**Desktop CNC engraving router, 200 x 300**

**Who and why**
- Hobbyists, schools and small sign makers engrave and cut wood, plastics and circuit boards on an ordinary bench.
- It is sold as a kit, 500 a year. The buyer builds it with hand tools and does no soldering.

**What it must do**
- Three powered axes, with a working area of 200 x 300 mm.
- Vertical stroke of at least 60 mm. Stock 70 mm high passes under every moving part.
- At least 250 W and 7,000 rpm at the cutter. Cutters have 3.175 mm shanks.
- Withstand a cutting force of 50 N at the collet.
- Travel at 3,500 mm/min or more across the work, and 800 mm/min or more vertically.
- Play across the work of no more than 0.2 mm.
- Work can be clamped anywhere on the bed. With 100 N at its middle, the bed sags no more than 0.5 mm.
- The tool head stays up when power fails, also with a 0.3 kg laser added.

**Limits**
- No more than 600 mm wide, 750 mm deep and 500 mm high, with the axes in any position.
- Mass up to 16 kg without the supply.
- Wood and plastic chips fall everywhere.

**Must connect to**
- Our supply box: 36 V DC, 16.6 A, XT60 outlet. It holds the mains earth and the latching stop. The machine is rated at 420 W, and no mains may reach it.
- A computer's USB-A port. The machine's USB port survives an 8 kV contact discharge (IEC 61000-4-2, level 4).

**Shop and suppliers**
- We can print, mould, cast, weld, turn, mill, saw, cut and fold sheet, and coat. Outside firms supply circuit boards, extrusions, rubber parts and catalogue motion parts.

# The design

**What the brief means in loads**

The collet sees 50 N. At the bottom of its stroke it hangs 127 mm below the middle of the beam that carries it, so leverage matters more than the force itself. Chips rule out open precision guides. The kit rules out anything that must be aligned by measuring.

**Layout and frame**

1. **The gantry moves and the bed stands still.** A moving table would have to accelerate the stock and would change its behaviour with every job. A moving gantry always drives the same mass. It costs a second Y motor.

2. **V-slot profile is both frame and guide.** Ground rails would need machined seats and covers. Acetal V-wheels run in the slots that the frame has anyway, and eccentric spacers take up the play. There are 28 wheels: 14 on Y, 8 on X, 6 on Z.

3. **Side rails 20 x 80 x 600 stand on 20 x 40 cross members.** The outer wheels and cross members use 106 mm at each end, which leaves 388 mm of Y travel. The 88 mm beyond the working length is run-off, useful because there are no limit switches.

4. **The bed is four 20 x 80 planks and a 20 x 20 strip.** A plain 10 mm plate of the same area weighs 344 x 600 x 10 mm x 2.7 g/cm3 = 5.6 kg, has less than a third of the bending stiffness of the planks and has no clamping slots. A plank's skins alone give about 14,600 mm4. With all 100 N on one plank over the 560 mm span, sag is 100 x 560³ / (48 x 69,000 x 14,600) = 0.36 mm.

**Holding the cutter against 50 N**

5. **The beam is two 20 x 60 profiles face to face.** One profile would have half the bending stiffness and give each carriage bolt only one wheel. Here four M5 bolts carry two wheels each, held at both ends by 6 mm plates. With the collet lowest, the lower wheels take 50 x 166.8 / 79.6 = 105 N, shared by four.

6. **The side plates are 6 mm aluminium with four wheels above the rail and three below.** Plunging pushes the gantry up at the spindle's axis, 86 mm ahead of the plate's middle, so the lower wheels must hold it down. Six M5 screws enter the beam ends, and three angle brackets stiffen each joint.

7. **The Z slide is a 20 x 60 rail, 180 long, between six wheels.** Its end plates meet the front plate after 75 mm. The lowest collet position is 23 mm above the bed, so a cutter standing out 15 mm reaches a spoil board 8 mm thick. For shorter cutters the clamp slides down the rail.

**Drives**

8. **Belts drive X and Y.** Lead screws would need bearings at both ends and would lie exposed to chips. A 6 mm 3GT belt lies teeth down in the slot, rises over a 16-tooth pulley and is pinched at each end by a screw.
   - One turn is 16 x 3 = 48 mm. A NEMA 23 motor holding 0.9 N m gives 0.9 / 0.00764 = 118 N. I rate each belt at 100 N, against 50 N of cutting.
   - Y has a motor on each side. With the carriage at its stop, the nearer belt takes 50 x (190 + 111.5) / 380 = 40 N.
   - X has only about 4.3 teeth in mesh. At 155 N for six teeth, and a fifth less for each tooth short of six, that allows about 100 N.

9. **A Tr8 screw with 8 mm lead drives Z.** A belt would let the spindle fall.
   - Cutting and a 2.2 kg slide ask 50 + 22 = 72 N; the drive is rated at 110 N.
   - With the laser, the weight turns the screw with at most 2.5 x 9.81 x 8 / 6.28 = 31 N mm. Motor detent and nut preload resist with an estimated 55 N mm, so there is no brake.
   - Two 688 bearings and lock collars hold the screw. A knob turns it by hand.

10. **The spindle is a bought 52 mm brushed motor with an ER11 chuck.** Scaled from its 400 W at 48 V, it should give 0.35 N m at 8,000 rpm on 36 V, or 293 W. A two-part clamp grips it over 40 mm.

**Power, wires and chips**

11. **The control board rides behind the gantry on a third beam.** All four motors and the spindle ride on the gantry with it. On the frame, every one of their wires would have to follow Y. Now only the supply cord and USB lead do, in a loop that rolls beside the right rail.
    - X, Z and spindle wires run in a drag chain. The left Y motor's wires cross inside the rear beam.
    - Keyed plugs replace soldering. The board crosses one phase of the left motor, so all motor plugs are wired alike.
    - A roofed cover keeps falling chips off and carries two fans. The spindle's diodes are screwed to an aluminium plate that takes their heat into the beam.
    - A suppressor array guards both USB data lines.

**Making 500 a year**

- Profiles: 6063-T6, sawn to length; ends tapped where screws enter. No tooling is needed.
- Angle brackets: 6063-T6 extruded angle, sawn and drilled in a jig.
- Side, front and rear plates: 6061-T6, milled from 6 mm plate, axle holes reamed.
- Wheel blocks and clamp: 6061-T6, milled from bar.
- Corner, Z end and board plates: 6061-T6, laser-cut. The Z end plates are then drilled and bored.
- Chain bracket: 5052-H32, laser-cut and bent once.
- Cover: clear acrylic, laser-cut and bent hot.
- Knob and motor spacers: 6061-T6, turned.
- Control board: FR4, etched, fitted and soldered by an outside firm.
- Bought: motors, spindle, belts, pulleys, wheels, screw and nut, coupling, bearings, chain, drivers, fans, connectors and fasteners.

**Assembly and service**

1. Bracket the planks to the cross members from below.
2. Build the carriage with its Z slide and roll it onto the beams. Thread, anchor and trim the X belt while the beam ends are open.
3. Add the rear beam and the side plates with their wheels and motors, then feed in the side rails.
4. Lower the gantry with its rails onto the bed and fit the corner plates.
5. Thread, anchor and trim the Y belts. Raise the motors in their slots to tension all three belts.
6. Fit clamp, spindle, chain, board, plugs, cover and cords.

Z wheel bolts go in from the front, so those wheels can be changed with the carriage on the beam.

**Check against the brief**

- Working area: met, 223 x 388 mm between stops.
- Vertical stroke: met, 75 mm.
- Stock height: met, 83 mm under the board, and under a raised cutter standing out 15 mm.
- Cutter power and speed: not yet shown against 250 W and 7,000 rpm. The scaled figure is 293 W at 8,000 rpm, but with the motor's full rated losses 36 x 9.7 - 80 = 269 W is left, less the diode's drop. The maker's 36 V curve or a brake test must settle it before release. Even 8,000 rpm is slow for 3 mm cutters, so feeds stay modest.
- Cutter shanks: met, by the spindle's 3.175 mm collet.
- 50 N at the collet: met by the drives; deflection at the cutter is to be tested.
- Travel speed: met by rating, 67 mm/s (4,000 mm/min) and 17 mm/s (1,000 mm/min).
- Play: to be tested. Belt grooves alone allow about 0.1 mm.
- Bed sag: met at the middle, 0.36 mm. The edge strip could sag about 0.8 mm under the same load.
- Clamping anywhere: met, slots every 20 mm on each plank. The corner plates cover the ends of the outermost slot on each side, so nuts for those two go in first.
- Head stays up: to be tested, since it relies on friction.
- Size: met, 525 wide, about 660 deep over full travel and 453 high with the slide up.
- Mass: met by estimate, about 14 kg.
- Supply: 420 W by estimate, which leaves no margin to the rating. The spindle takes 36 x 9.7 = 349 W, so steppers, fans and logic must keep to 71 W; measure this, and lower the stepper currents if they exceed it. Peaks of 13 A (468 W) stay within 16.6 A, and no mains reaches the frame.
- Connections: met, the cords end in an XT60 plug and a USB-A plug.
- USB discharge: to be tested.
- Hand assembly: met, if the two screw bearings come pressed into their plates; no joint is soldered by the buyer.
- Chips: not yet met. The board has a roof, but it is open below the roof's edge. Its fans also draw in dust, with copper in it from circuit boards, so the grilles need filters, which aren't drawn yet.

Trade-offs I accept: the steppers run open loop without limit switches, so a stalled axis loses its place. The spindle can't reach the rear 190 mm of the bed. 
Not accepted: the belt loops at the pulleys are open to dust. Each needs a guard, still missing from the model.

design.py (build123d, millimetres) builds the pieces and their assembly, and ends with product, the parts list, where each made piece names the folder of its shop programs. Its other words: bodies: what moves as one, the first standing still; joins: how the copies of a body hold; joints: a tree, each at 0 in the pose drawn; stops: copies that meet at the end of a range; loops: pins that close a linkage; couples: gears, screws, belts and cables; cables: drawn only; order: each copy with the way it comes from, and how far; show: about six seconds of the product at work; carries: the load of its use; yearly: how many are made in a year; spec: the ratings, loads, sizes and flows of such a product; drives: what moves each axis; tools: tool points with their payload. Part 1 of 3:

FILE: design.py
"""A belt-driven desktop gantry router on V-slot profiles."""

import math
from collections import defaultdict

from build123d import *


YEARLY = 500

# V-slot profile, 20 series: 6.2 opening with 90 degree flanks, cores for M5
CELL = 20
PROFILE_R = 1.5
CORE_D = 4.2
CORE_THREAD = 14
LIP = 1.8
SLOT_DEPTH = 6.1
SLOT_HALF = [(4.6, 10), (3.1, 8.5), (3.1, CELL / 2 - LIP), (5.5, CELL / 2 - LIP), (5.5, 6.55), (2.85, CELL / 2 - SLOT_DEPTH)]
CAVITY_QUARTER = [(2.7, CELL / 2 - LIP), (2.7, 6.25), (SLOT_DEPTH, 2.85)]

# Holes
M3_CLEAR, M4_CLEAR, M5_CLEAR, M6_CLEAR = 3.4, 4.5, 5.5, 6.6
AXLE_HOLE = 5.1
ECCENTRIC_HOLE = 7.1
LEAD_IN = 0.3

# Frame and bed
FRAME_W = 400
FRAME_L = 600
CROSS_H = 2 * CELL
RAIL_H = 4 * CELL
RAIL_X = (FRAME_W - CELL) / 2
RAIL_TOP = CROSS_H + RAIL_H
PLANKS = 4
PLANK_W = 4 * CELL
PLANK_GAP = 1
BED_W = PLANKS * (PLANK_W + PLANK_GAP) + CELL
CORNER_T = 4
CORNER_R = 1.5
CORNER_HOLES = [(0, 2 * CELL), (0, CELL), (0, 0), (CELL, 0), (2 * CELL, 0)]
BRACKET_LEG = 20
BRACKET_W = 20
BRACKET_T = 3
BRACKET_R = 0.5
BRACKET_NEAR, BRACKET_FAR = 10, 13  # its two holes, from the corner

# V-wheel and its axle
WHEEL_D = 23.9
WHEEL_W = 10.2
WHEEL_TREAD = 5
WHEEL_RIB_D = 14  # between its two bearings
WHEEL_PRELOAD = 0.04  # the eccentric spacers press the tyres into the slots
WHEEL_OFF = WHEEL_D / 2 + WHEEL_TREAD / 2 - SLOT_HALF[0][0] - WHEEL_PRELOAD  # axle to the profile's face
B625 = (5, 8.5, 16, 5)  # bore, inner ring, outside, width
B688 = (8, 10.6, 16, 5)
B688_BALLS = (12, 2.4, 0.02)  # pitch circle, ball, play in the groove
SHIM = (5.3, 10, 1)
SPRING_WASHERS = {3: (3.2, 7, 0.5), 5: (5.3, 10, 0.5)}  # DIN 137, pressed flat
STACK = 2 * B625[3] + SHIM[2]
SPACER_D = 10
SPACER_BORE = 5.2
SPACER_L = 6
MIDDLE_SPACER_L = CELL - STACK
STAND_OFF = SPACER_L + SHIM[2] + STACK / 2  # plate to the middle of the wheel
ECCENTRIC_AF = 8
ECCENTRIC_THROW = 0.6
SPIGOT_D = ECCENTRIC_HOLE - 0.06
SPIGOT_L = 2.5

# NEMA 23 stepper and its seat
N23_SIDE = 56.4
N23_L = 52
N23_PITCH = 47.14
N23_FLANGE = 5
N23_FRONT, N23_REAR = 12, 11  # its caps
N23_CHAMFER = 3
STACK_IN = 0.3  # a motor's stack is so much narrower than its caps
N23_PILOT = (38.1, 1.6)
N23_SHAFT = (6.35, 21, 15)  # diameter, length, length of the flat
N23_CORNER = 5.6
SHAFT_FLAT = 0.5
LEAD_NOTCH = (7.5, 4, 3)
MOTOR_WASHER = (8, 4.2, 2)  # outside, bore, thickness: it keeps the pilot off the plate
MOTOR_OPENING = 24
MOTOR_ADJUST = 10  # slots in which the motor is raised to tension the belt

# 3GT belt and pulley
BELT_PITCH = 3
BELT_W = 6
BELT_BACK = 1.26
TOOTH_H = 1.14
TOOTH_TIP_R, TOOTH_FLANK_R = 0.85, 1.52  # the flanks' centres lie on the land
BELT_LINE = 0.381  # pitch line, above the land
BELT_BED = 0.2  # tooth tips over the slot's floor
BELT_PINCH = 0.5  # an anchor screw squeezes the belt so far, once it lies on the floor
PULLEY_TEETH = 16
GROOVE_PLAY = 0.05  # round a seated tooth: what it needs to roll in and out
GROOVE_MOUTH_R = 0.3
PULLEY_OD = PULLEY_TEETH * BELT_PITCH / math.pi - 2 * BELT_LINE
PULLEY_FLANGE = (18, 1)
PULLEY_HUB = (18, 7)
PULLEY_FACE = 7
PULLEY_MID = PULLEY_HUB[1] + PULLEY_FLANGE[1] + PULLEY_FACE / 2
ANCHOR_Y, ANCHOR_X = 5, 9  # belt screws, from the profile's end

# Gantry; the side plate's sizes count from the top of the rail, under the pulley
GANTRY_Y = 281
PLATE_T = 6
PLATE_R = 6
SIDE_FRONT, SIDE_REAR = -85, 92
SIDE_BOTTOM, SIDE_KNEE, SIDE_TOP = -104, 23, 125
SIDE_TOP_FRONT = -23
Y_WHEEL_INNER, Y_WHEEL_OUTER = 34, 75
Y_MOTOR_Z, Y_MOTOR_LOW = 29.5, 22.5  # as tensioned, with 3 left to take up 5 of belt; and at the foot of its slots
BEAM_L = 2 * (RAIL_X + STAND_OFF)
BEAM_H = 3 * CELL
BEAM_AT = (21, 90)  # middle of the doubled beam
REAR_BEAM_AT = (71, 56)
WIRE_HOLE = 9
WIRE_BUSH = (7.4, 9.1, 10.2, 0.8)  # bore, outside, flange and its thickness
TIE_HOLE = (37, 115)
CLIP_HOLE = (80, -13)  # M5 for the clips of both cords
WINDOWS = [(69, 108, 32, 14), (78, 85, 14, 16)]  # middle, width, height
WINDOW_R = 3.5
Y_WHEELS_TOP = [(y, WHEEL_OFF) for y in (-Y_WHEEL_OUTER, -Y_WHEEL_INNER, Y_WHEEL_INNER, Y_WHEEL_OUTER)]
Y_WHEELS_LOW = [(y, -RAIL_H - WHEEL_OFF) for y in (-Y_WHEEL_OUTER, 0, Y_WHEEL_OUTER)]
BEAM_HOLES = [(BEAM_AT[0] + i * CELL / 2, BEAM_AT[1] + k * CELL) for i in (-1, 1) for k in (-1, 0, 1)]
BEAM_HOLES += [(REAR_BEAM_AT[0], REAR_BEAM_AT[1] + k * CELL / 2) for k in (-1, 1)]
BRACKET_SEATS = [(-1, -1), (-1, 1), (1, 0)]  # beam face (front -1, rear 1) and slot
BRACKET_HOLES = [(BEAM_AT[0] + face * (CELL + BRACKET_NEAR), BEAM_AT[1] + k * CELL) for face, k in BRACKET_SEATS + [(-1, 0)]]
BEAM_Y = GANTRY_Y + BEAM_AT[0]
BEAM_Z = RAIL_TOP + BEAM_AT[1]
REAR_BEAM_Y = GANTRY_Y + REAR_BEAM_AT[0]
REAR_BEAM_Z = RAIL_TOP + REAR_BEAM_AT[1]

# Carriage; its plates' sizes count from the middle of the beam
CARRIAGE_X = -4
CARRIAGE_W = 140
CARRIAGE_H = 105
X_WHEEL_X = 58
X_WHEEL_Z = BEAM_H / 2 + WHEEL_OFF
X_MOTOR_Z, X_MOTOR_LOW = 73.5, 72  # as tensioned, and at the foot of its slots
SPARE_HOLE_X = 30
X_STOP = 13.5  # a spacer on the beam's rear face, from each end: the rear plate's edge meets it
X_STOP_D = 15  # it stands on the face at both sides of the slot's mouth
REAR_OUTLINE = [(CARRIAGE_W / 2, -CARRIAGE_H / 2), (CARRIAGE_W / 2, 50), (45, 66), (39, 114)]
REAR_TOP_R = 13
CHAIN_HOLE = (38, 65)
Z_WHEEL_X = BEAM_H / 2 + WHEEL_OFF
Z_WHEEL_MID, Z_WHEEL_PITCH = -10, 30
Z_WHEEL_ZS = [Z_WHEEL_MID + k * Z_WHEEL_PITCH for k in (-1, 0, 1)]
SQUARE_NUT = (8, 4)  # DIN 557
AXLE_POCKET = (12.5, 9.6, 2.2)  # it keeps that nut from turning, and lets it follow the eccentric
BLOCK = (20, 84, 14)
BLOCK_R = 3
BLOCK_SCREW = 18  # from its middle
M4_SINK = 9  # ISO 10642
NUT_BLOCK = (34, 33, 15)
NUT_SCREW_X = 10
NUT_POCKET = (10, 4)
NUT_SLIT = (7.5, 3, 26)  # from its middle, width, length
NUT_PRELOAD_X, NUT_PRELOAD_L = 11.5, 10
FRONT_PLATE_Y = BEAM_Y - CELL / 2 - STAND_OFF - PLATE_T  # its front face
REAR_PLATE_Y = BEAM_Y + CELL / 2 + STAND_OFF + PLATE_T  # its rear face

# Z slide
Z_RAIL_L = 180
Z_RAIL_Z = 123.5  # its lower end
Z_RAIL_Y = FRONT_PLATE_Y - BLOCK[2] - STAND_OFF
SCREW_OFF = 8.3  # lead screw's axis, ahead of the front plate
SCREW_Y = FRONT_PLATE_Y - SCREW_OFF
SCREW_D, SCREW_LEAD, SCREW_L = 8, 8, 202  # Tr8 x 8 (P2)
END_T = 5
END_HALF_W, END_FRONT, END_SHOULDER, END_APEX = 27, -26, 4, 32
END_R = 4
END_RECESS = 3
END_SEAT = B688[2] - 0.01  # N7
END_OPENING = 13
COLLAR_D, COLLAR_L = 14, 7
COLLAR_NOSE = (10, 0.5)
COLLAR_BORE = SCREW_D + 0.05
COLLAR_SCREW_TURNS = (30, 150)
COLLAR_SCREW_Z = (COLLAR_L + COLLAR_NOSE[1]) / 2
MOTOR_SPACER = (10, M3_CLEAR, 41)
N17_SIDE = 42.3
N17_L = 48
N17_PITCH = 31
N17_CAP, N17_LUG = 9.5, 2  # a cap, and the lugs at its corners that reach over the stack
N17_PILOT = (22, 2)
N17_SHAFT = (5, 24, 15)
N17_TAIL = 14
N17_THREAD = 4.5
N17_CORNERS = (4.5, 7)  # chamfer of caps and stack
N17_SEATS = [(N17_PITCH / math.sqrt(2) * x, N17_PITCH / math.sqrt(2) * y) for x, y in ((-1, 0), (1, 0), (0, 1))]
COUPLING_D, COUPLING_L, COUPLING_UP = 19, 25, 4
COUPLING_SLIT = (0.6, 2.2, 5)  # width, pitch, turns
COUPLING_SCREW = 3.5  # from each end
KNOB_D, KNOB_T = 42, 10.5
KNOB_HUB = (13, 9)
KNOB_BORE = N17_SHAFT[0] + 0.05
KNOB_BORE_L = 13
KNOB_CHAMFER = 0.8
KNOB_UP = 2
KNOB_TURN = -68  # where its screw points

# Spindle and clamp; the clamp's sizes count from the spindle's axis
SPINDLE_D = 52
SPINDLE_L = 88
SPINDLE_Z = 174  # front face of its body
SPINDLE_OFF = 42  # ahead of the Z rail's face
SPINDLE_Y = Z_RAIL_Y - CELL / 2 - SPINDLE_OFF
TUBE_BORE = 47
TUBE_R = 1.2  # its rounded shoulders
SHIELD_D, SHIELD_T = 49, 3
BOSS_D, BOSS_L = 27, 7
B608 = (8, 12.5, 22, 7)
ARMATURE = (34, 18, 54, 12)  # diameter, from, to, slots
COMMUTATOR = (16, 65, 79)
TIE_X = 20.5
FAN_D, FAN_H, FAN_UP = 55, 23, 8
FAN_BLADES = 8
FAN_R = 3
FAN_FLUTE = (6, 0.7)  # diameter and depth
CHUCK_D, CHUCK_TOP, CHUCK_L, CHUCK_FLATS = 16, -9, 22, 14
ER11_THREAD, ER11_NUT, ER11_NUT_L, ER11_AF = 14, 19, 13, 17  # ER11, nut M14 x 0.75
TOOL_SHANK = 3.175
NOSE_Z = -50
GROMMET_Z, GROMMET_TURN = 80, 172
CLAMP_H = 40
CLAMP_Z = 182
BASE_W, BASE_FACE = 90, 18
BASE_RELIEF = (32, 3)  # half width of its foot, and the step that clears the heads of the wheel bolts
BASE_POCKET = (9.5, 7)  # counterbore, and what is left under the head
CAP_W, CAP_EAR, CAP_LEG = 84, -18.5, 16.5
CAP_NOSE = [(27, CAP_EAR), (24, -24.5), (13, -33)]
CAP_R = 6.5
CAP_FLARE = 0.5  # the legs open so far, to lead the spindle in
CLAMP_SCREW_X = 35
CLAMP_SCREW_ZS = [CLAMP_H / 2 + k * CELL / 2 for k in (-1, 1)]

# Drag chain
LINK_PITCH, LINK_H, LINK_W = 20, 15, 18
LINK_CHEEK, LINK_PLAY, LINK_BAR = 1.5, 0.2, (6, 1.5)
LINK_PIN = 5
LINK_RING = (9, 0.3)  # recess round each pin
LINK_BEND = 50
CHAIN_END = (-56, 67)  # first pin, on the carriage
CHAIN_ARCH = [180, 199, 211, 244, 278, 312]  # headings of the links in the bend
CHAIN_RUN = 4  # links that lie on the rear beam
END_LINK_L, END_LINK_HOLE, END_LINK_FLOOR = 25, 18, 2
CHAIN_BRACKET_T, CHAIN_BRACKET_W, CHAIN_BRACKET_H, CHAIN_BRACKET_L = 3, 16, 21, 31
CHAIN_BRACKET_HOLE = CHAIN_HOLE[1] - CHAIN_END[1] + LINK_H / 2 + SPACER_L + CHAIN_BRACKET_T

# Control board; its sizes count from its middle, seen from behind the machine
BOARD = (140, 66, 1.6)
BOARD_R = 2
BOARD_X = 107
BOARD_POST_X = 19.5
BOARD_CORNERS = [(x * 66, y * 29) for x in (-1, 1) for y in (-1, 1)]
BOARD_POSTS = [(BOARD_POST_X, y) for _, y in BOARD_CORNERS[:2]]
BOARD_HOLES = BOARD_CORNERS + BOARD_POSTS
BOARD_HOLE_D = 3.2
BOARD_PLATE_T = 3
BOARD_PLATE_UP = 14  # it reaches so far above the board, to carry the spindle's diodes
BOARD_PLATE_HOLES = [(-45, -CELL / 2), (45, CELL / 2)]
STANDOFF = (5.5, 10)
COVER_PILLAR = (40, 6)  # height, and length of its threads
COVER_ROOF, COVER_BEND = 24, 3  # its roof reaches in to 1 short of the tallest plug; inner radius
BOARD_FAN = (40, 10, 32)  # side, thickness, screw pitch
FAN_DUCT, FAN_HUB, FAN_HOLE = 37.4, 21, 3.5
BOARD_FANS = [(BOARD_POST_X + i * 23, 11) for i in (-1, 1)]  # each over two drivers
BOARD_FAN_HOLES = [(x + i * BOARD_FAN[2] / 2, y + k * BOARD_FAN[2] / 2) for x, y in BOARD_FANS for i in (-1, 1) for k in (-1, 1)]
GRILLE_SLOT, GRILLE_PITCH, GRILLE_LENGTHS = 4, 7, [22, 33, 36, 33, 22]
FAN_SOCKETS = [(x + 14.5, -28) for x, _ in BOARD_FANS]
DRIVER_PITCH, DRIVER_Y = 21, 13.5
DRIVER_XS = dict(zip(["right Y", "left Y", "X", "Z"], [x + i * DRIVER_PITCH / 2 for x, _ in BOARD_FANS for i in (-1, 1)]))  # each under its motor's socket
SPINDLE_SOCKET_X = -43
SUPPLY_SOCKET_Y, USB_SOCKET_Y = 0, -16
USB_LUGS = (10.3, 12, 2.3)  # holes for the USB socket's shell: from the edge, pitch, diameter
VOLTS = 36

# Plug-in stepper driver on two strips of eight pins
PIN_PITCH, PIN_SIDE, PIN_L = 2.54, 0.64, 6
DRIVER_PINS, DRIVER_ROWS = 8, 5 * PIN_PITCH
DRIVER_SOCKET_H, DRIVER_STRIP_H = 8.5, 2.5
DRIVER_CHIP = (4.4, 9.7, 1.1)
DRIVER_SINK = (9, 2, 4)  # side of its cube, thickness of its foot, fins

# The spindle's diodes lie under the board, on the plate: a TO-247 on an insulating pad, and an insulated TO-220
# Place along the board; body; length and thickness of the tab; its hole's diameter and place; the leads' pitch, width and hole; pad
DIODES = {
    "Blocking diode": (-54.5, (15.9, 21, 5), (21, 5), (3.6, 14.8), (10.9, 1.2, 1.5), 0.3),
    "Freewheel diode": (-40.8, (10.2, 8.5, 4.6), (15.5, 2.7), (3.3, 12.3), (5.08, 0.8, 1.2), 0),
}
DIODE_ROW = 19.8  # of their holes in the board
DIODE_BEND, DIODE_LEAD_T, DIODE_LEAD_UP, DIODE_LEAD_RISE = 4.5, 0.5, 2.6, 9.5
DIODE_SCREWS = [(x, DIODE_ROW + DIODE_BEND + hole[1]) for x, _, _, hole, _, _ in DIODES.values()]
DIODE_PAD_RIM = 0.4

# Wires, over the insulation
FAN_WIRE, MOTOR_WIRE, POWER_WIRE, SUPPLY_WIRE = 1.2, 1.5, 2.3, 3.2  # 0.14, 0.35, 1.5 and 2.5 mm2
SUPPLY_CORD, USB_CORD = 8.6, 4.5  # sheathed
ROW = MOTOR_WIRE + 0.1

# Keyed connectors on the board: poles, pitch, wire; the socket's width, height and depth; height and length of the plug's grip
CONNECTORS = {
    "Motor": (4, 3.5, MOTOR_WIRE, (15.4, 7.2, 9.2), (11, 9.5)),  # pluggable terminal block, 3.5 pitch
    "Power": (2, 5.08, SUPPLY_WIRE, (12.2, 8.6, 12), (15, 10)),  # pluggable terminal block, 5.08 pitch
    "Fan": (2, 2.5, FAN_WIRE, (7.4, 5.8, 7), (5.8, 3)),  # JST XH
    "USB": (1, 0, USB_CORD, (12, 11, 16.5), (11, 24)),  # USB type B
}
SOCKET_WALL, SOCKET_BACK, SOCKET_KEY, PLUG_PLAY = 0.9, 2, 1.5, 0.1
PLUG_BARB = (2, 0.4, 2)  # width, height, length
WIRE_IN = 2.5  # a wire is drawn so far into its plug

# The cords' far ends, for the supply box and the computer: place across the bed; the grip's width, height and length; cord
CORD_PLUGS = {"Supply plug": (220, (19, 13, 20), SUPPLY_CORD), "Host plug": (242, (16, 8, 19), USB_CORD)}
CORD_BOOT = 12
XT60 = (15.6, 8.2, 8, 0.7)  # its shroud: width, height, length, wall
XT60_PINS = (3.5, 7.2)  # diameter, pitch
USB_A = (12, 4.5, 12, 0.3)  # its shell: width, height, length, wall
PLUG_Y = FRAME_L - USB_A[2]  # they lie on the bench, beside the frame's rear end

# Rubber-lined P-clips, each smaller than its cord
CLIP_SIZES = {"Cord clip": (8, 12.5, 4.7, 281), "USB clip": (4, 11, 3.2, 268)}  # bore, from it to the screw, the liner's straight and its arc
CLIP_W, CLIP_T, CLIP_BEND, CLIP_END, CLIP_LEGS = 12, 0.8, 1.5, 6, 1.8  # the band: width, thickness, bend, length past the screw, height of both legs
CLIP_LINER_W, CLIP_LINER_T = 14.4, 1.5
LOOP_Y = GANTRY_Y - 60  # where the cords turn down to the bench: 134 ahead of the clips, of which the front stop takes up 88
LOOP_SAG = 12

# Slot nut
NUT_L, NUT_END = 19, 4
SLOT_NUTS = {"Slot nut": (1.2, 3.3), "Belt nut": (1.5, 1.5)}  # height over and under the lips: the flat one leaves room for a belt

# Screws and nuts
PITCH = {3: 0.5, 4: 0.7, 5: 0.8, 6: 1}
PAN_HEAD = {3: (5.6, 2.4), 5: (9.5, 3.7)}  # ISO 7045
BUTTON_HEAD = (7.6, 2.2, 2.5)  # ISO 7380, M4: diameter, height, key
CUP_HEAD, CUP_NECK = (9, 2.2), (4.2, 2.5)  # M4 carriage bolt: its head passes between plate and rail, and its square neck lies in the slot
CAP_HEAD = {3: (5.5, 2.5), 4: (7, 3), 5: (8.5, 4), 6: (10, 5)}  # ISO 4762: diameter, key
HEX_NUT = {3: (5.5, 2.4, 4), 4: (7, 3.2, 5), 5: (8, 4.7, 6.2)}  # across flats, height, height with nylon insert

ON_BASE = (Align.CENTER, Align.CENTER, Align.MIN)
UNDER_TOP = (Align.CENTER, Align.CENTER, Align.MAX)


def both_sides(half):
    """A closed outline from its right half."""
    return half + [(-x, y) for x, y in reversed(half)]


def polar(radius, degrees):
    return radius * math.cos(math.radians(degrees)), radius * math.sin(math.radians(degrees))


def turned(points):
    """A solid of revolution about z, from (radius, z) points."""
    with BuildPart() as part:
        with BuildSketch(Plane.XZ):
            Polygon(*points, align=None)
        revolve(axis=Axis.Z)
    return part.part


def ring(bore, outside, z0, z1):
    return turned([(bore / 2, z0), (outside / 2, z0), (outside / 2, z1), (bore / 2, z1)])


# Profiles


def v_slot(cells):
    """The section of a V-slot profile, its cells in a row along x."""
    with BuildSketch() as slot:
        Polygon(*reversed(both_sides(SLOT_HALF)), align=None)
    with BuildSketch() as section:
        RectangleRounded(cells * CELL, CELL, PROFILE_R)
        with GridLocations(CELL, 0, cells, 1):
            Circle(CORE_D / 2, mode=Mode.SUBTRACT)
            add(slot.sketch, mode=Mode.SUBTRACT)
            add(slot.sketch, rotation=180, mode=Mode.SUBTRACT)
        for end in (-1, 1):
            with Locations((end * (cells - 1) * CELL / 2, 0)):
                add(slot.sketch, rotation=-90 * end, mode=Mode.SUBTRACT)
        if cells > 1:
            with GridLocations(CELL, 0, cells - 1, 1):
                Polygon(*reversed(both_sides(CAVITY_QUARTER + [(x, -y) for x, y in reversed(CAVITY_QUARTER)])), align=None, mode=Mode.SUBTRACT)
    return section.sketch


# cells, length, cores tapped at both ends
PROFILES = {
    "Side rail": (4, FRAME_L, [0, 1]),
    "Bed plank": (4, FRAME_L, []),
    "Bed strip": (1, FRAME_L, []),
    "Cross member": (2, FRAME_W, []),
    "Beam": (3, BEAM_L, [0, 1, 2]),
    "Rear beam": (2, BEAM_L, [0, 1]),
    "Z rail": (3, Z_RAIL_L, [0, 1, 2]),
}


def tapped_ends(name):
    """Mouth and direction of each M5 thread in a profile's ends."""
    cells, length, cores = PROFILES[name]
    return [(((k - (cells - 1) / 2) * CELL, 0, z), way) for k in cores for z, way in ((0, 1), (length, -1))]


def profile(name):
    cells, length, _ = PROFILES[name]
    section = v_slot(cells)
    with BuildPart() as bar:
        extrude(section, amount=length, dir=(0, 0, 1))
        for at, way in tapped_ends(name):
            with Locations(Plane(at, z_dir=(0, 0, -way))):
                Hole(5 / 2, CORE_THREAD)
    return bar.part


def make_side_rail():
    return profile("Side rail")


def make_bed_plank():
    return profile("Bed plank")


def make_bed_strip():
    return profile("Bed strip")


def make_cross_member():
    return profile("Cross member")


def make_beam():
    return profile("Beam")


def make_rear_beam():
    return profile("Rear beam")


def make_z_rail():
    return profile("Z rail")


def make_angle_bracket():
    with BuildPart() as bracket:
        with BuildSketch() as section:
            Polygon((0, 0), (BRACKET_LEG, 0), (BRACKET_LEG, BRACKET_T), (BRACKET_T, BRACKET_T), (BRACKET_T, BRACKET_LEG), (0, BRACKET_LEG), align=None)
            fillet(section.vertices(), BRACKET_R)
        extrude(amount=BRACKET_W / 2, both=True)
        with Locations(Plane((BRACKET_FAR, BRACKET_T, 0), z_dir=(0, 1, 0)), Plane((BRACKET_T, BRACKET_NEAR, 0), z_dir=(1, 0, 0))):
            Hole(M5_CLEAR / 2, BRACKET_T)
    return bracket.part


# Plates


def make_corner_plate():
    low, high = -CELL / 2, 2.5 * CELL
    with BuildPart() as plate:
        with BuildSketch() as outline:
            Polygon((low, low), (high, low), (high, -low), (-low, high), (low, high), align=None)
            fillet(outline.vertices(), CORNER_R)
        extrude(amount=CORNER_T)
        with Locations(*CORNER_HOLES):
            Hole(M5_CLEAR / 2)
    return plate.part


def motor_holes(z):
    return [(i * N23_PITCH / 2, z + k * N23_PITCH / 2) for i in (-1, 1) for k in (-1, 1)]


def motor_slots(low):
    """Opening and screw slots of a NEMA 23 seat; the motor slides up from the height low."""
    with BuildSketch() as slots:
        with Locations((0, low + MOTOR_ADJUST / 2)):
            SlotCenterToCenter(MOTOR_ADJUST, MOTOR_OPENING, rotation=90)
        with Locations(*motor_holes(low + MOTOR_ADJUST / 2)):
            SlotCenterToCenter(MOTOR_ADJUST, M4_CLEAR, rotation=90)
    return slots.sketch


SIDE_HOLES = {
    AXLE_HOLE: Y_WHEELS_TOP,
    ECCENTRIC_HOLE: [(y + ECCENTRIC_THROW, z) for y, z in Y_WHEELS_LOW],
    M5_CLEAR: BEAM_HOLES + BRACKET_HOLES + [TIE_HOLE],
    WIRE_HOLE: [REAR_BEAM_AT],
}


def make_side_plate():
    slots = motor_slots(Y_MOTOR_LOW)
    with BuildPart() as plate:
        with BuildSketch() as outline:
            Polygon((SIDE_FRONT, SIDE_BOTTOM), (SIDE_REAR, SIDE_BOTTOM), (SIDE_REAR, SIDE_TOP), (SIDE_TOP_FRONT, SIDE_TOP), (SIDE_FRONT, SIDE_KNEE), align=None)
            fillet(outline.vertices(), PLATE_R)
            for y, z, wide, high in WINDOWS:
                with Locations((y, z)):
                    RectangleRounded(wide, high, WINDOW_R, mode=Mode.SUBTRACT)
            add(slots, mode=Mode.SUBTRACT)
        extrude(amount=PLATE_T)
        for d, places in SIDE_HOLES.items():
            with Locations(*places):
                Hole(d / 2)
        with Locations(CLIP_HOLE):
            Hole(5 / 2)  # M5
    return plate.part


X_AXLES_TOP = [(i * X_WHEEL_X, X_WHEEL_Z) for i in (-1, 1)]
X_ECCENTRICS = [(i * (X_WHEEL_X + ECCENTRIC_THROW), -X_WHEEL_Z) for i in (-1, 1)]
Z_AXLES = [(i * Z_WHEEL_X, z) for i in (-1, 1) for z in Z_WHEEL_ZS]
BLOCK_SCREWS = [(i * Z_WHEEL_X, Z_WHEEL_MID + k * BLOCK_SCREW) for i in (-1, 1) for k in (-1, 1)]
NUT_SCREWS = [(i * NUT_SCREW_X, 0) for i in (-1, 1)]
FRONT_HOLES = {
    AXLE_HOLE: X_AXLES_TOP + Z_AXLES[:3] + [(i * SPARE_HOLE_X, X_WHEEL_Z) for i in (-1, 1)],
    ECCENTRIC_HOLE: X_ECCENTRICS + Z_AXLES[3:],
}
REAR_HOLES = {
    AXLE_HOLE: X_AXLES_TOP + [(i * CHAIN_HOLE[0], CHAIN_HOLE[1]) for i in (-1, 1)],
    ECCENTRIC_HOLE: X_ECCENTRICS,
}


def make_front_plate():
    """Its rear face, which sinks the nuts and screw heads, lies on z = 0."""
    with BuildPart() as plate:
        with BuildSketch():
            RectangleRounded(CARRIAGE_W, CARRIAGE_H, PLATE_R)
        extrude(amount=PLATE_T)
        for d, places in FRONT_HOLES.items():
            with Locations(*places):
                Hole(d / 2)
        with BuildSketch():
            with Locations(*Z_AXLES):
                RectangleRounded(*AXLE_POCKET)
        extrude(amount=SQUARE_NUT[1], mode=Mode.SUBTRACT)
        with Locations(*[Plane((x, y, 0), z_dir=(0, 0, -1)) for x, y in BLOCK_SCREWS]):
            CounterSinkHole(M4_CLEAR / 2, M4_SINK / 2, counter_sink_angle=90)
        with Locations(*NUT_SCREWS):
            Hole(5 / 2)  # M5 for the nut block
    return plate.part


def make_rear_plate():
    slots = motor_slots(X_MOTOR_LOW)
    with BuildPart() as plate:
        with BuildSketch() as outline:
            Polygon(*both_sides(REAR_OUTLINE), align=None)
            fillet(outline.vertices().sort_by(Axis.Y)[:-2], PLATE_R)
            fillet(outline.vertices().group_by(Axis.Y)[-1], REAR_TOP_R)
            add(slots, mode=Mode.SUBTRACT)
        extrude(amount=PLATE_T)
        for d, places in REAR_HOLES.items():
            with Locations(*places):
                Hole(d / 2)
    return plate.part


BLOCK_HOLES = {
    AXLE_HOLE: [(0, k * Z_WHEEL_PITCH) for k in (-1, 0, 1)],
    ECCENTRIC_HOLE: [(0, k * Z_WHEEL_PITCH + ECCENTRIC_THROW) for k in (-1, 0, 1)],
}
BLOCK_THREADS = [(0, k * BLOCK_SCREW) for k in (-1, 1)]


def wheel_block(hole):
    with BuildPart() as block:
        with BuildSketch():
            RectangleRounded(*BLOCK[:2], BLOCK_R)
        extrude(amount=BLOCK[2])
        with Locations(*BLOCK_HOLES[hole]):
            Hole(hole / 2)
        with Locations(*BLOCK_THREADS):
            Hole(4 / 2)  # M4
    return block.part


def make_fixed_block():
    return wheel_block(AXLE_HOLE)


def make_eccentric_block():
    return wheel_block(ECCENTRIC_HOLE)


END_SCREWS = [(k * CELL, Z_RAIL_Y - SCREW_Y) for k in (-1, 0, 1)]


def make_z_end_plate():
    """The bearing's recess is in the face that lies on the rail, z = END_T."""
    with BuildPart() as plate:
        with BuildSketch() as outline:
            Polygon((-END_HALF_W, END_FRONT), (END_HALF_W, END_FRONT), (END_HALF_W, END_SHOULDER), (0, END_APEX), (-END_HALF_W, END_SHOULDER), align=None)
            fillet(outline.vertices(), END_R)
        extrude(amount=END_T)
        with Locations((0, 0, END_T)):
            CounterBoreHole(END_OPENING / 2, END_SEAT / 2, END_RECESS)
        chamfer(plate.edges().filter_by(GeomType.CIRCLE).group_by(Axis.Z)[-1].sort_by(SortBy.RADIUS)[-1], LEAD_IN)
        with Locations(*END_SCREWS):
            Hole(M5_CLEAR / 2)
        with Locations(*N17_SEATS):
            Hole(M3_CLEAR / 2)
    return plate.part


BASE_SCREWS = [(i * CELL, z) for i in (-1, 1) for z in CLAMP_SCREW_ZS]
CAP_SCREWS = [(i * CLAMP_SCREW_X, z) for i in (-1, 1) for z in CLAMP_SCREW_ZS]


def make_clamp_base():
    foot, step = BASE_RELIEF
    with BuildPart() as base:
        with BuildSketch():
            Polygon(*both_sides([(BASE_W / 2, BASE_FACE), (BASE_W / 2, SPINDLE_OFF - step), (foot, SPINDLE_OFF - step), (foot, SPINDLE_OFF)]), align=None)
            Circle(SPINDLE_D / 2, mode=Mode.SUBTRACT)
        extrude(amount=CLAMP_H)
        with Locations(*[Plane((x, BASE_FACE, z), z_dir=(0, -1, 0)) for x, z in BASE_SCREWS]):
            CounterBoreHole(M5_CLEAR / 2, BASE_POCKET[0] / 2, SPINDLE_OFF - BASE_FACE - BASE_POCKET[1])
        with Locations(*[Plane((x, BASE_FACE, z), z_dir=(0, -1, 0)) for x, z in CAP_SCREWS]):
            Hole(6 / 2)  # M6
    return base.part


def make_clamp_cap():
    with BuildPart() as cap:
        with BuildSketch() as outline:
            Polygon(*both_sides(CAP_NOSE[::-1] + [(CAP_W / 2, CAP_EAR), (CAP_W / 2, CAP_LEG)]), align=None)
            fillet([v for v in outline.vertices() if abs(v.X) < CAP_W / 2 - 1], CAP_R)
            Circle(SPINDLE_D / 2, mode=Mode.SUBTRACT)
            Polygon(*both_sides([(SPINDLE_D / 2, 0), (SPINDLE_D / 2 + CAP_FLARE, CAP_LEG), (SPINDLE_D / 2, SPINDLE_D)]), align=None, mode=Mode.SUBTRACT)
        extrude(amount=CLAMP_H)
        with Locations(*[Plane((x, CAP_EAR, z), z_dir=(0, -1, 0)) for x, z in CAP_SCREWS]):
            Hole(M6_CLEAR / 2)
    return cap.part


def make_chain_bracket():
    """The upright leg's back lies on y = 0, the shelf's underside on z = 0."""
    t = CHAIN_BRACKET_T
    with BuildPart() as bracket:
        with BuildSketch(Plane.YZ) as section:
            Polygon((0, 0), (CHAIN_BRACKET_L, 0), (CHAIN_BRACKET_L, t), (t, t), (t, CHAIN_BRACKET_H), (0, CHAIN_BRACKET_H), align=None)
            fillet(section.vertices().sort_by_distance((t, t, 0))[0], t)
            fillet(section.vertices().sort_by_distance((0, 0, 0))[0], 2 * t)
        extrude(amount=CHAIN_BRACKET_W / 2, both=True)
        with Locations(Plane((0, t, CHAIN_BRACKET_HOLE), z_dir=(0, 1, 0)), (0, REAR_BEAM_Y - REAR_PLATE_Y, t)):
            Hole(M5_CLEAR / 2, t)
    return bracket.part


def make_board_plate():
    """It carries the board, and takes the heat of the spindle's diodes into the rear beam."""
    with BuildPart() as plate:
        with BuildSketch():
            with Locations((0, BOARD_PLATE_UP / 2)):
                RectangleRounded(BOARD[0], BOARD[1] + BOARD_PLATE_UP, BOARD_R)
        extrude(amount=BOARD_PLATE_T)
        with Locations(*BOARD_HOLES):
            Hole(M3_CLEAR / 2)
        with Locations(*BOARD_PLATE_HOLES):
            Hole(M5_CLEAR / 2)
        with Locations(*DIODE_SCREWS):
            Hole(3 / 2)  # M3
    return plate.part


def make_board_cover():
    """Its roof keeps falling chips off the board, and it carries the fans behind its grilles"""
    t, low, inner = BOARD_PLATE_T, -BOARD[1] / 2, BOARD[1] / 2 + COVER_BEND
    with BuildPart() as cover:
        with BuildSketch(Plane.YZ) as section:
            Polygon((low, 0), (inner, 0), (inner, -COVER_ROOF), (inner + t, -COVER_ROOF), (inner + t, t), (low, t), align=None)
            fillet(section.vertices().sort_by_distance((inner, 0, 0))[0], COVER_BEND)
            fillet(section.vertices().sort_by_distance((inner + t, t, 0))[0], COVER_BEND + t)
        extrude(amount=BOARD[0] / 2, both=True)
        fillet(cover.edges().filter_by(Axis.Z).group_by(Axis.Y)[0] + cover.edges().filter_by(Axis.Y).group_by(Axis.Z)[0], BOARD_R)
        with BuildSketch():
            for k, long in enumerate(GRILLE_LENGTHS, -(len(GRILLE_LENGTHS) // 2)):
                with Locations(*[(x, y + k * GRILLE_PITCH) for x, y in BOARD_FANS]):
                    SlotOverall(long, GRILLE_SLOT)
        extrude(amount=t, mode=Mode.SUBTRACT)
        with Locations(*BOARD_CORNERS, *BOARD_FAN_HOLES):
            Hole(M3_CLEAR / 2)
    return cover.part


def make_control_board():
    with BuildPart() as board:
        with BuildSketch():
            RectangleRounded(*BOARD[:2], BOARD_R)
        extrude(amount=BOARD[2])
        with Locations(*BOARD_HOLES):
            Hole(BOARD_HOLE_D / 2)
        for x, *_, (pitch, _, drill), _ in DIODES.values():
            with Locations((x, DIODE_ROW)), GridLocations(pitch, 0, 2, 1):
                Hole(drill / 2)
        with Locations((USB_LUGS[0] - BOARD[0] / 2, USB_SOCKET_Y)), GridLocations(0, USB_LUGS[1], 1, 2):
            Hole(USB_LUGS[2] / 2)
    return board.part


# Wheel, spacers, collar and knob


def make_wheel_tyre():
    flank, seat, rib = WHEEL_D / 2 - (WHEEL_W - WHEEL_TREAD) / 2, B625[2] / 2, SHIM[2] / 2
    half = [(WHEEL_RIB_D / 2, rib), (seat, rib), (seat, WHEEL_W / 2 - LEAD_IN), (seat + LEAD_IN, WHEEL_W / 2), (flank, WHEEL_W / 2), (WHEEL_D / 2, WHEEL_TREAD / 2)]
    with BuildPart() as tyre:
        with BuildSketch(Plane.XZ):
            Polygon(*half, *[(r, -z) for r, z in reversed(half)], align=None)
        revolve(axis=Axis.Z)
    return tyre.part


def make_wheel_outer_rings():
    one = make_outer_ring(B625)
    with BuildPart() as rings:
        with Locations((0, 0, -STACK / 2), (0, 0, SHIM[2] / 2)):
            add(one)
    return rings.part


def make_wheel_inner_rings():
    """With the shim between them."""
    with BuildPart() as rings:
        Cylinder(B625[1] / 2, STACK)
        Cylinder(SHIM[1] / 2, SHIM[2])
        Hole(B625[0] / 2)
    return rings.part


# outside, bore, length
SLEEVES = {
    "Wheel spacer": (SPACER_D, SPACER_BORE, SPACER_L),
    "Middle spacer": (SPACER_D, SPACER_BORE, MIDDLE_SPACER_L),
    "Stop spacer": (X_STOP_D, SPACER_BORE, SPACER_L),
    "Motor washer": MOTOR_WASHER,
    "Motor spacer": MOTOR_SPACER,
}


def sleeve(name):
    outside, bore, length = SLEEVES[name]
    with BuildPart() as part:
        Cylinder(outside / 2, length, align=ON_BASE)
        chamfer(part.edges().filter_by(GeomType.CIRCLE), LEAD_IN)
        Hole(bore / 2)
    return part.part


def make_wheel_spacer():
    return sleeve("Wheel spacer")


def make_middle_spacer():
    return sleeve("Middle spacer")


def make_stop_spacer():
    return sleeve("Stop spacer")


def make_motor_washer():
    return sleeve("Motor washer")


def make_motor_spacer():
    return sleeve("Motor spacer")


def make_eccentric_spacer():
    """The spigot points to -z; the bore lies off its axis toward -x."""
    with BuildPart() as spacer:
        with BuildSketch():
            RegularPolygon(ECCENTRIC_AF / 2, 6, major_radius=False)
        extrude(amount=SPACER_L)
        Cylinder(SPIGOT_D / 2, SPIGOT_L, align=UNDER_TOP)
        chamfer(spacer.edges().sort_by(Axis.Z)[0], LEAD_IN)
        with Locations((-ECCENTRIC_THROW, 0)):
            Hole(AXLE_HOLE / 2)
    return spacer.part


def make_lock_collar():
    """The nose at z = 0 bears on the bearing's inner ring."""
    with BuildPart() as collar:
        with Locations((0, 0, COLLAR_NOSE[1])):
            Cylinder(COLLAR_D / 2, COLLAR_L - COLLAR_NOSE[1], align=ON_BASE)
        chamfer(collar.edges().filter_by(GeomType.CIRCLE), LEAD_IN)
        Cylinder(COLLAR_NOSE[0] / 2, COLLAR_NOSE[1], align=ON_BASE)
        Hole(COLLAR_BORE / 2)
        chamfer(collar.edges(Select.LAST).filter_by(GeomType.CIRCLE).sort_by(Axis.Z)[-1], LEAD_IN)
        with Locations(*[Plane((*polar(COLLAR_D / 2, a), COLLAR_SCREW_Z), z_dir=(*polar(1, a), 0)) for a in COLLAR_SCREW_TURNS]):
            Hole(3 / 2, COLLAR_D / 2)  # M3
    return collar.part


def make_knob():
    with BuildPart() as knob:
        with Locations((0, 0, KNOB_HUB[1])):
            Cylinder(KNOB_D / 2, KNOB_T, align=ON_BASE)
        chamfer(knob.edges().filter_by(GeomType.CIRCLE), KNOB_CHAMFER)
        Cylinder(KNOB_HUB[0] / 2, KNOB_HUB[1], align=ON_BASE)
        Cylinder(KNOB_BORE / 2, KNOB_BORE_L, align=ON_BASE, mode=Mode.SUBTRACT)
        chamfer(knob.edges().group_by(Axis.Z)[0], LEAD_IN)
        with Locations(Plane((KNOB_HUB[0] / 2, 0, KNOB_HUB[1] / 2), z_dir=(1, 0, 0))):
            Hole(4 / 2, KNOB_HUB[0] / 2)  # M4
    return knob.part


# Standard parts


def shank(d, length):
    return [(0, -length), (0.38 * d, -length), (d / 2, 0.12 * d - length), (d / 2, 0)]


def domed(d, length, head, high, rim):
    """A shank under a head that is straight up to rim, and domed from there."""
    with BuildPart() as screw:
        with BuildSketch(Plane.XZ):
            with BuildLine():
                Polyline((0, high), *shank(d, length), (head / 2, 0), (head / 2, rim))
                TangentArc((0, high), (head / 2, rim), tangent=(1, 0))
            make_face()
        revolve(axis=Axis.Z)
    return screw.part


def make_pan_screw(d, length):
    head, high = PAN_HEAD[d]
    blank = domed(d, length, head, high, 0.55 * high)
    with BuildPart() as screw:
        add(blank)
        with Locations((0, 0, high)):
            for turn in (45, -45):
                Box(0.5 * head, 0.2 * d, high, rotation=(0, 0, turn), mode=Mode.SUBTRACT)
    return screw.part


def socket_screw(blank, top, key, deep):
    with BuildPart() as screw:
        add(blank)
        with BuildSketch(Plane.XY.offset(top)):
            RegularPolygon(key / 2, 6, major_radius=False)
        extrude(amount=-deep, mode=Mode.SUBTRACT)
    return screw.part


def make_cap_screw(d, length):
    head, key = CAP_HEAD[d]
    return socket_screw(turned(shank(d, length) + [(head / 2, 0), (head / 2, 0.9 * d), (0.45 * head, d), (0, d)]), d, key, 0.55 * d)


def make_button_screw(d, length):
    head, high, key = BUTTON_HEAD
    return socket_screw(domed(d, length, head, high, 0.25 * high), high, key, 0.7 * high)


def make_carriage_bolt(d, length):
    (head, high), (square, neck) = CUP_HEAD, CUP_NECK
    blank = domed(d, length, head, high, 0.25 * high)
    with BuildPart() as bolt:
        add(blank)
        Box(square, square, neck, align=UNDER_TOP)
    return bolt.part


def make_sunk_screw(d, length):
    return socket_screw(turned(shank(d, length)[:3] + [(d / 2, -0.62 * d), (1.12 * d, 0), (0, 0)]), 0, 2.5, 0.45 * d)


def make_set_screw(d, length):
    return socket_screw(turned(shank(d, length) + [(0, 0)]), 0, d / 2, 0.4 * length)


def make_lock_nut(d):
    flats, high, crown = HEX_NUT[d]
    with BuildPart() as nut:
        with BuildSketch():
            RegularPolygon(flats / 2, 6, major_radius=False)
        extrude(amount=high)
        add(turned([(0, 0), (flats / 2, 0), (0.6 * flats, 0.12 * d), (0.6 * flats, high - 0.12 * d), (flats / 2, high), (0, high)]), mode=Mode.INTERSECT)
        with Locations((0, 0, high)):
            Cone(0.47 * flats, 0.4 * flats, crown - high, align=ON_BASE)
        Hole(d / 2)
    return nut.part


def make_washer(sizes):
    return ring(*sizes[:2], 0, sizes[2])


def make_square_nut():
    side, high = SQUARE_NUT
    with BuildPart() as nut:
        Box(side, side, high, align=ON_BASE)
        Hole(5 / 2)
    return nut.part


def make_inner_ring(bearing):
    return ring(*bearing[:2], 0, bearing[3])


def make_outer_ring(bearing):
    """With its shields, which lie below the faces."""
    _, inner, outside, wide = bearing
    land = outside / 2 - 1.2
    return turned([(inner / 2, 0.3), (land, 0.3), (land, 0), (outside / 2, 0), (outside / 2, wide), (land, wide), (land, wide - 0.3), (inner / 2, wide - 0.3)])


def make_screw_bearing_inner_ring():
    """Its groove runs on the balls, which hold it both ways."""
    circle, ball, play = B688_BALLS
    plain = make_inner_ring(B688)
    with BuildPart() as part:
        add(plain)
        with Locations((0, 0, B688[3] / 2)):
            Torus(circle / 2, ball / 2 + play, mode=Mode.SUBTRACT)
    return part.part


def make_screw_bearing_outer_ring():
    """With its row of balls, drawn as one ring"""
    circle, ball, _ = B688_BALLS
    plain = make_outer_ring(B688)
    with BuildPart() as part:
        add(plain)
        with Locations((0, 0, B688[3] / 2)):
            Torus(circle / 2, ball / 2)
    return part.part


def make_slot_nut(kind):
    """Its shoulders bear under the lips at z = 0; the slot runs along x."""
    rib, body = SLOT_NUTS[kind]
    with BuildPart() as nut:
        with BuildSketch(Plane.YZ.offset(-NUT_END)):
            Polygon(*both_sides([(3.4, -body), (4.8, 1.4 - body), (4.8, 0), (2.95, 0), (2.95, rib)]), align=None)
        extrude(amount=NUT_L, dir=(1, 0, 0))
        Hole(5 / 2)
    return nut.part


def make_standoff():
    with BuildPart() as standoff:
        with BuildSketch():
            RegularPolygon(STANDOFF[0] / 2, 6, major_radius=False)
        extrude(amount=STANDOFF[1])
        Hole(3 / 2)
    return standoff.part


def make_cover_pillar():
    """Its stud points to -z."""
    high, threads = COVER_PILLAR
    with BuildPart() as pillar:
        with BuildSketch():
            RegularPolygon(STANDOFF[0] / 2, 6, major_radius=False)
        extrude(amount=high)
        add(turned(shank(3, threads) + [(0, 0)]))
        with Locations((0, 0, high)):
            Hole(3 / 2, threads)
    return pillar.part


def make_board_fan():
    """Frame, struts, hub and blades in one"""
    side, thick, pitch = BOARD_FAN
    with BuildPart() as fan:
        with BuildSketch():
            RectangleRounded(side, side, (side - pitch) / 2)
            Circle(FAN_DUCT / 2, mode=Mode.SUBTRACT)
            Circle(FAN_HUB / 2)
        extrude(amount=thick)
        for turn in (45, -45):
            Box(side, 2.5, 1.2, rotation=(0, 0, turn), align=ON_BASE)
        with Locations((0, 0, 0.55 * thick)), PolarLocations(0.33 * side, 7):
            Box(0.23 * side, 0.9 * thick, 0.8, rotation=(40, 0, 0))
        with GridLocations(pitch, pitch, 2, 2):
            Hole(FAN_HOLE / 2)
    return fan.part


# Stepper motors: the flange lies on z = 0, the shaft points to +z, the leads leave at -y


def motor_block(side, corner, top, tall, screw_room=0):
    with BuildPart() as block:
        with Locations((0, 0, top)):
            Box(side, side, tall, align=UNDER_TOP)
        chamfer(block.edges().filter_by(Axis.Z), corner)
        if screw_room:
            with BuildSketch(Plane.XY.offset(top)):
                with PolarLocations(N23_PITCH / math.sqrt(2) + CELL / 2, 4, 45):
                    SlotCenterToCenter(CELL, 2 * screw_room)
            extrude(amount=-tall, mode=Mode.SUBTRACT)
    return block.part


def motor_shaft(shaft, low):
    d, length, flat = shaft
    with BuildPart() as part:
        with Locations((0, 0, low)):
            Cylinder(d / 2, length - low, align=ON_BASE)
        chamfer(part.edges().filter_by(GeomType.CIRCLE), LEAD_IN)
        with Locations((d / 2 - SHAFT_FLAT, 0, length)):
            Box(d, d, flat, align=(Align.MIN, Align.CENTER, Align.MAX), mode=Mode.SUBTRACT)
    return part.part

def make_belt_motor_caps():
    flange = motor_block(N23_SIDE, N23_CHAMFER, 0, N23_FLANGE)
    front = motor_block(N23_SIDE, N23_CHAMFER, 0, N23_FRONT, N23_CORNER)
    rear = motor_block(N23_SIDE, N23_CHAMFER, N23_REAR - N23_L, N23_REAR, N23_CORNER)
    with BuildPart() as caps:
        add([flange, front, rear])
        Cylinder(N23_PILOT[0] / 2, N23_PILOT[1], align=ON_BASE)
        Hole(N23_SHAFT[0] / 2 + 0.05)
        with Locations(*motor_holes(0)):
            Hole(AXLE_HOLE / 2, N23_FLANGE)
        with Locations((0, 0, -N23_L)):
            Cylinder(5, 2, align=ON_BASE, mode=Mode.SUBTRACT)
        with Locations((0, -N23_SIDE / 2, N23_REAR / 2 - N23_L)):
            Box(*LEAD_NOTCH, mode=Mode.SUBTRACT)
    return caps.part


def stator(block, bore):
    with BuildPart() as part:
        add(block)
        Hole(bore / 2 + 0.05)
    return part.part


def make_belt_motor_stator():
    return stator(motor_block(N23_SIDE - STACK_IN, N23_CHAMFER, -N23_FRONT, N23_L - N23_FRONT - N23_REAR, N23_CORNER + STACK_IN), N23_SHAFT[0])


def make_belt_motor_shaft():
    return motor_shaft(N23_SHAFT, 3 - N23_L)


def make_z_motor_caps():
    tall = N17_CAP + N17_LUG
    front = motor_block(N17_SIDE, N17_CORNERS[0], 0, tall)
    rear = motor_block(N17_SIDE, N17_CORNERS[0], tall - N17_L, tall)
    room = motor_block(N17_SIDE, N17_CORNERS[1], -N17_CAP, N17_L - 2 * N17_CAP)
    with BuildPart() as caps:
        add([front, rear])
        add(room, mode=Mode.SUBTRACT)
        Cylinder(N17_PILOT[0] / 2, N17_PILOT[1], align=ON_BASE)
        Hole(N17_SHAFT[0] / 2 + 0.05)
        with GridLocations(N17_PITCH, N17_PITCH, 2, 2):
            Hole(3 / 2, N17_THREAD)
        with Locations((0, -N17_SIDE / 2, N17_CAP / 2 - N17_L)):
            Box(*LEAD_NOTCH, mode=Mode.SUBTRACT)
    return caps.part


def make_z_motor_stator():
    return stator(motor_block(N17_SIDE - STACK_IN, N17_CORNERS[1], -N17_CAP, N17_L - 2 * N17_CAP), N17_SHAFT[0])


def make_z_motor_shaft():
    d = N17_SHAFT[0]
    plain = motor_shaft(N17_SHAFT, -N17_L - N17_TAIL)
    with BuildPart() as shaft:
        add(plain)
        with Locations((SHAFT_FLAT - d / 2, 0, -N17_L - KNOB_UP)):
            Box(d, d, N17_TAIL, align=(Align.MAX, Align.CENTER, Align.MAX), mode=Mode.SUBTRACT)
    return shaft.part


# Belt drives


def set_screws(seats):
    """Set screws of a bought hub: (height, turn, radius of the tip, diameter, length)."""
    with BuildPart() as screws:
        for z, turn, tip, d, length in seats:
            with Locations(Plane((*polar(tip + length, turn), z), z_dir=(*polar(1, turn), 0))):
                add(make_set_screw(d, length))
    return screws.part


def set_screw_holes(seats):
    return [Plane((0, 0, z), z_dir=(*polar(1, turn), 0)) for z, turn, *_ in seats]


PULLEY_SCREWS = [(PULLEY_HUB[1] / 2, 0, N23_SHAFT[0] / 2 - SHAFT_FLAT, 4, 5), (PULLEY_HUB[1] / 2, 90, N23_SHAFT[0] / 2, 4, 5)]


def belt_tooth(play=0):
    """A 3GT tooth that hangs from the land at y = 0, with its root in the belt's back; with play, its groove."""
    sunk = TOOTH_H - TOOTH_TIP_R
    blend = math.degrees(math.asin(sunk / (TOOTH_FLANK_R - TOOTH_TIP_R)))
    across = polar(TOOTH_FLANK_R - TOOTH_TIP_R, blend)[0]
    with BuildSketch() as tooth:
        with BuildLine():
            right = CenterArc((-across, 0), TOOTH_FLANK_R + play, blend, -2 * blend)
            left = CenterArc((across, 0), TOOTH_FLANK_R + play, 180 - blend, 2 * blend)
            ThreePointArc(left @ 1, (0, -TOOTH_H - play), right @ 1)
            Line(right @ 0, left @ 0)
        make_face()
    return tooth.sketch


def make_pulley():
    groove = belt_tooth(GROOVE_PLAY)
    with BuildPart() as pulley:
        Cylinder(PULLEY_HUB[0] / 2, PULLEY_HUB[1], align=ON_BASE)
        with Locations((0, 0, PULLEY_HUB[1]), (0, 0, PULLEY_MID + PULLEY_FACE / 2)):
            Cylinder(PULLEY_FLANGE[0] / 2, PULLEY_FLANGE[1], align=ON_BASE)
        with BuildSketch(Plane.XY.offset(PULLEY_MID)) as rim:
            Circle(PULLEY_OD / 2)
            with PolarLocations(PULLEY_OD / 2, PULLEY_TEETH):
                add(groove, rotation=-90, mode=Mode.SUBTRACT)
            fillet(rim.vertices().sort_by_distance((0, 0, 0))[-2 * PULLEY_TEETH:], GROOVE_MOUTH_R)
        extrude(amount=PULLEY_FACE / 2, both=True)
        Hole(N23_SHAFT[0] / 2)
        with Locations(*set_screw_holes(PULLEY_SCREWS)):
            Cylinder(4 / 2, PULLEY_HUB[0], align=ON_BASE, mode=Mode.SUBTRACT)
    return pulley.part


def make_pulley_screws():
    return set_screws(PULLEY_SCREWS)


def tooth_marks(length):
    """The middle of each whole tooth, along the pitch line from the middle of a length of belt."""
    count = int(length / 2 / BELT_PITCH - 0.5)
    return [k * BELT_PITCH for k in range(-count, count + 1)]


BELT_LAND = BELT_BED + TOOTH_H - SLOT_DEPTH  # of the run, below the profile's face


def belt_run(length):
    """The length that lies in the slot, teeth down; y = 0 is the profile's face. It is drawn on under the loop"""
    tooth = belt_tooth()
    with BuildPart() as belt:
        with BuildSketch(Plane.XY.offset(-BELT_W / 2)):
            with Locations((0, BELT_LAND + BELT_BACK / 2)):
                Rectangle(length, BELT_BACK)
            with Locations(*[(s, BELT_LAND) for s in tooth_marks(length)]):
                add(tooth)
        extrude(amount=BELT_W, dir=(0, 0, 1), clean=False)
    return belt.part


def belt_loop(wheel_x, pulley_y):
    """The length that travels: from where its teeth leave the run, round a wheel, over the pulley and round the next wheel."""
    small, large = PULLEY_OD / 2 + BELT_LINE, WHEEL_D / 2 + BELT_BACK - BELT_LINE
    drop = pulley_y - WHEEL_OFF
    apart = math.hypot(wheel_x, drop)
    slope = math.atan2(drop, wheel_x) + math.asin((small + large) / apart)
    dip = math.acos((WHEEL_OFF - BELT_LAND - BELT_BACK) / (WHEEL_D / 2 + BELT_BACK + TOOTH_H))
    span = math.sqrt(apart ** 2 - (small + large) ** 2)
    wrap, run, end = small * slope, small * slope + span, small * slope + span + large * (slope - dip)

    def fall(s):
        """The belt's slope at s from the pulley's top."""
        return min(abs(s) / small, slope, slope - (abs(s) - run) / large)

    def along(s, h):
        """The point s from the pulley's top, and h above the land."""
        side, a, h = math.copysign(1, s), fall(s), h - BELT_LINE
        if abs(s) > run:
            return side * (wheel_x - (large - h) * math.sin(a)), WHEEL_OFF - (large - h) * math.cos(a)
        on = max(abs(s) - wrap, 0)
        return side * ((small + h) * math.sin(a) + on * math.cos(a)), pulley_y + (small + h) * math.cos(a) - on * math.sin(a)

    tooth = belt_tooth()
    with BuildPart() as belt:
        with BuildSketch(Plane.XY.offset(-BELT_W / 2)):
            with BuildLine():
                for h in (0, BELT_BACK):
                    ThreePointArc(along(wrap, h), along(0, h), along(-wrap, h))
                    for side in (-1, 1):
                        Line(along(side * wrap, h), along(side * run, h))
                        ThreePointArc(along(side * run, h), along(side * (run + end) / 2, h), along(side * end, h))
                for side in (-1, 1):
                    Line(along(side * end, 0), along(side * end, BELT_BACK))
            make_face()
            with Locations(*[Location(along(s, 0), math.degrees(math.copysign(fall(s), -s))) for s in tooth_marks(2 * end)]):
                add(tooth)
        extrude(amount=BELT_W, dir=(0, 0, 1), clean=False)
    return belt.part


def make_y_belt():
    return belt_run(FRAME_L)


def make_y_belt_loop():
    return belt_loop(Y_WHEEL_INNER, Y_MOTOR_Z)


def make_x_belt():
    return belt_run(BEAM_L - 4)


def make_x_belt_loop():
    return belt_loop(X_WHEEL_X, X_MOTOR_Z - BEAM_H / 2)


# Z drive


def make_lead_screw():
    """Its four-start thread is left plain"""
    with BuildPart() as screw:
        Cylinder(SCREW_D / 2, SCREW_L, align=ON_BASE)
        chamfer(screw.edges().filter_by(GeomType.CIRCLE), 1)
    return screw.part


def make_nut_block():
    """Its back lies on z = 0; the screw runs along y. A set screw spreads the slit, and so preloads the thread."""
    at, wide, long = NUT_SLIT
    with BuildPart() as block:
        with BuildSketch():
            RectangleRounded(*NUT_BLOCK[:2], BLOCK_R)
            with Locations((NUT_BLOCK[0] / 2, at + wide / 2)):
                SlotOverall(2 * long, wide, mode=Mode.SUBTRACT)
        extrude(amount=NUT_BLOCK[2])
        with Locations(*[(x, y, NUT_BLOCK[2]) for x, y in NUT_SCREWS]):
            CounterBoreHole(AXLE_HOLE / 2, NUT_POCKET[0] / 2, NUT_POCKET[1])
        with Locations(Plane((0, 0, SCREW_OFF), z_dir=(0, 1, 0))):
            Hole(SCREW_D / 2)
        with Locations(Plane((NUT_PRELOAD_X, at + NUT_PRELOAD_L, SCREW_OFF), z_dir=(0, 1, 0))):
            Hole(5 / 2, NUT_PRELOAD_L)
    return block.part


def make_nut_block_screw():
    with BuildPart() as screw:
        with Locations(Plane((NUT_PRELOAD_X, NUT_SLIT[0] + NUT_PRELOAD_L, SCREW_OFF), z_dir=(0, 1, 0))):
            add(make_set_screw(5, NUT_PRELOAD_L))
    return screw.part


COUPLING_SCREWS = [(COUPLING_SCREW, turn, SCREW_D / 2, 4, 5) for turn in (0, -90)]
COUPLING_SCREWS += [(COUPLING_L - COUPLING_SCREW, turn, N17_SHAFT[0] / 2 - flat, 4, 6) for turn, flat in ((0, SHAFT_FLAT), (-90, 0))]


def make_coupling():
    wide, pitch, turns = COUPLING_SLIT
    with BuildPart() as coupling:
        Cylinder(COUPLING_D / 2, COUPLING_L, align=ON_BASE)
        chamfer(coupling.edges().filter_by(GeomType.CIRCLE), 0.5)
        Hole(N17_SHAFT[0] / 2)
        Cylinder(SCREW_D / 2, COUPLING_L / 2, align=ON_BASE, mode=Mode.SUBTRACT)
        for k in range(turns):  # the helical slit, as rings
            z = COUPLING_L / 2 + (k - (turns - 1) / 2) * pitch
            add(ring(SCREW_D + 3, COUPLING_D + 1, z - wide / 2, z + wide / 2), mode=Mode.SUBTRACT)
        with Locations(*set_screw_holes(COUPLING_SCREWS)):
            Cylinder(4 / 2, COUPLING_D, align=ON_BASE, mode=Mode.SUBTRACT)
    return coupling.part


def make_coupling_screws():
    return set_screws(COUPLING_SCREWS)


# Spindle motor: its front face lies on z = 0, the chuck points to -z

BEARING_ZS = (1 - BOSS_L, SPINDLE_L - 1)
FAN_Z = SPINDLE_L + FAN_UP


def make_spindle_tube():
    with BuildPart() as tube:
        Cylinder(SPINDLE_D / 2, SPINDLE_L, align=ON_BASE)
        fillet(tube.edges().filter_by(GeomType.CIRCLE), TUBE_R)
        with Locations(Plane.XY.offset(SPINDLE_L), Plane((0, 0, 0), z_dir=(0, 0, -1))):
            CounterBoreHole(TUBE_BORE / 2, SHIELD_D / 2, SHIELD_T)
        with Locations(Plane((0, 0, GROMMET_Z), z_dir=(1, 0, 0))):
            Cylinder(3.5, SPINDLE_D, align=ON_BASE, mode=Mode.SUBTRACT)
    return tube.part
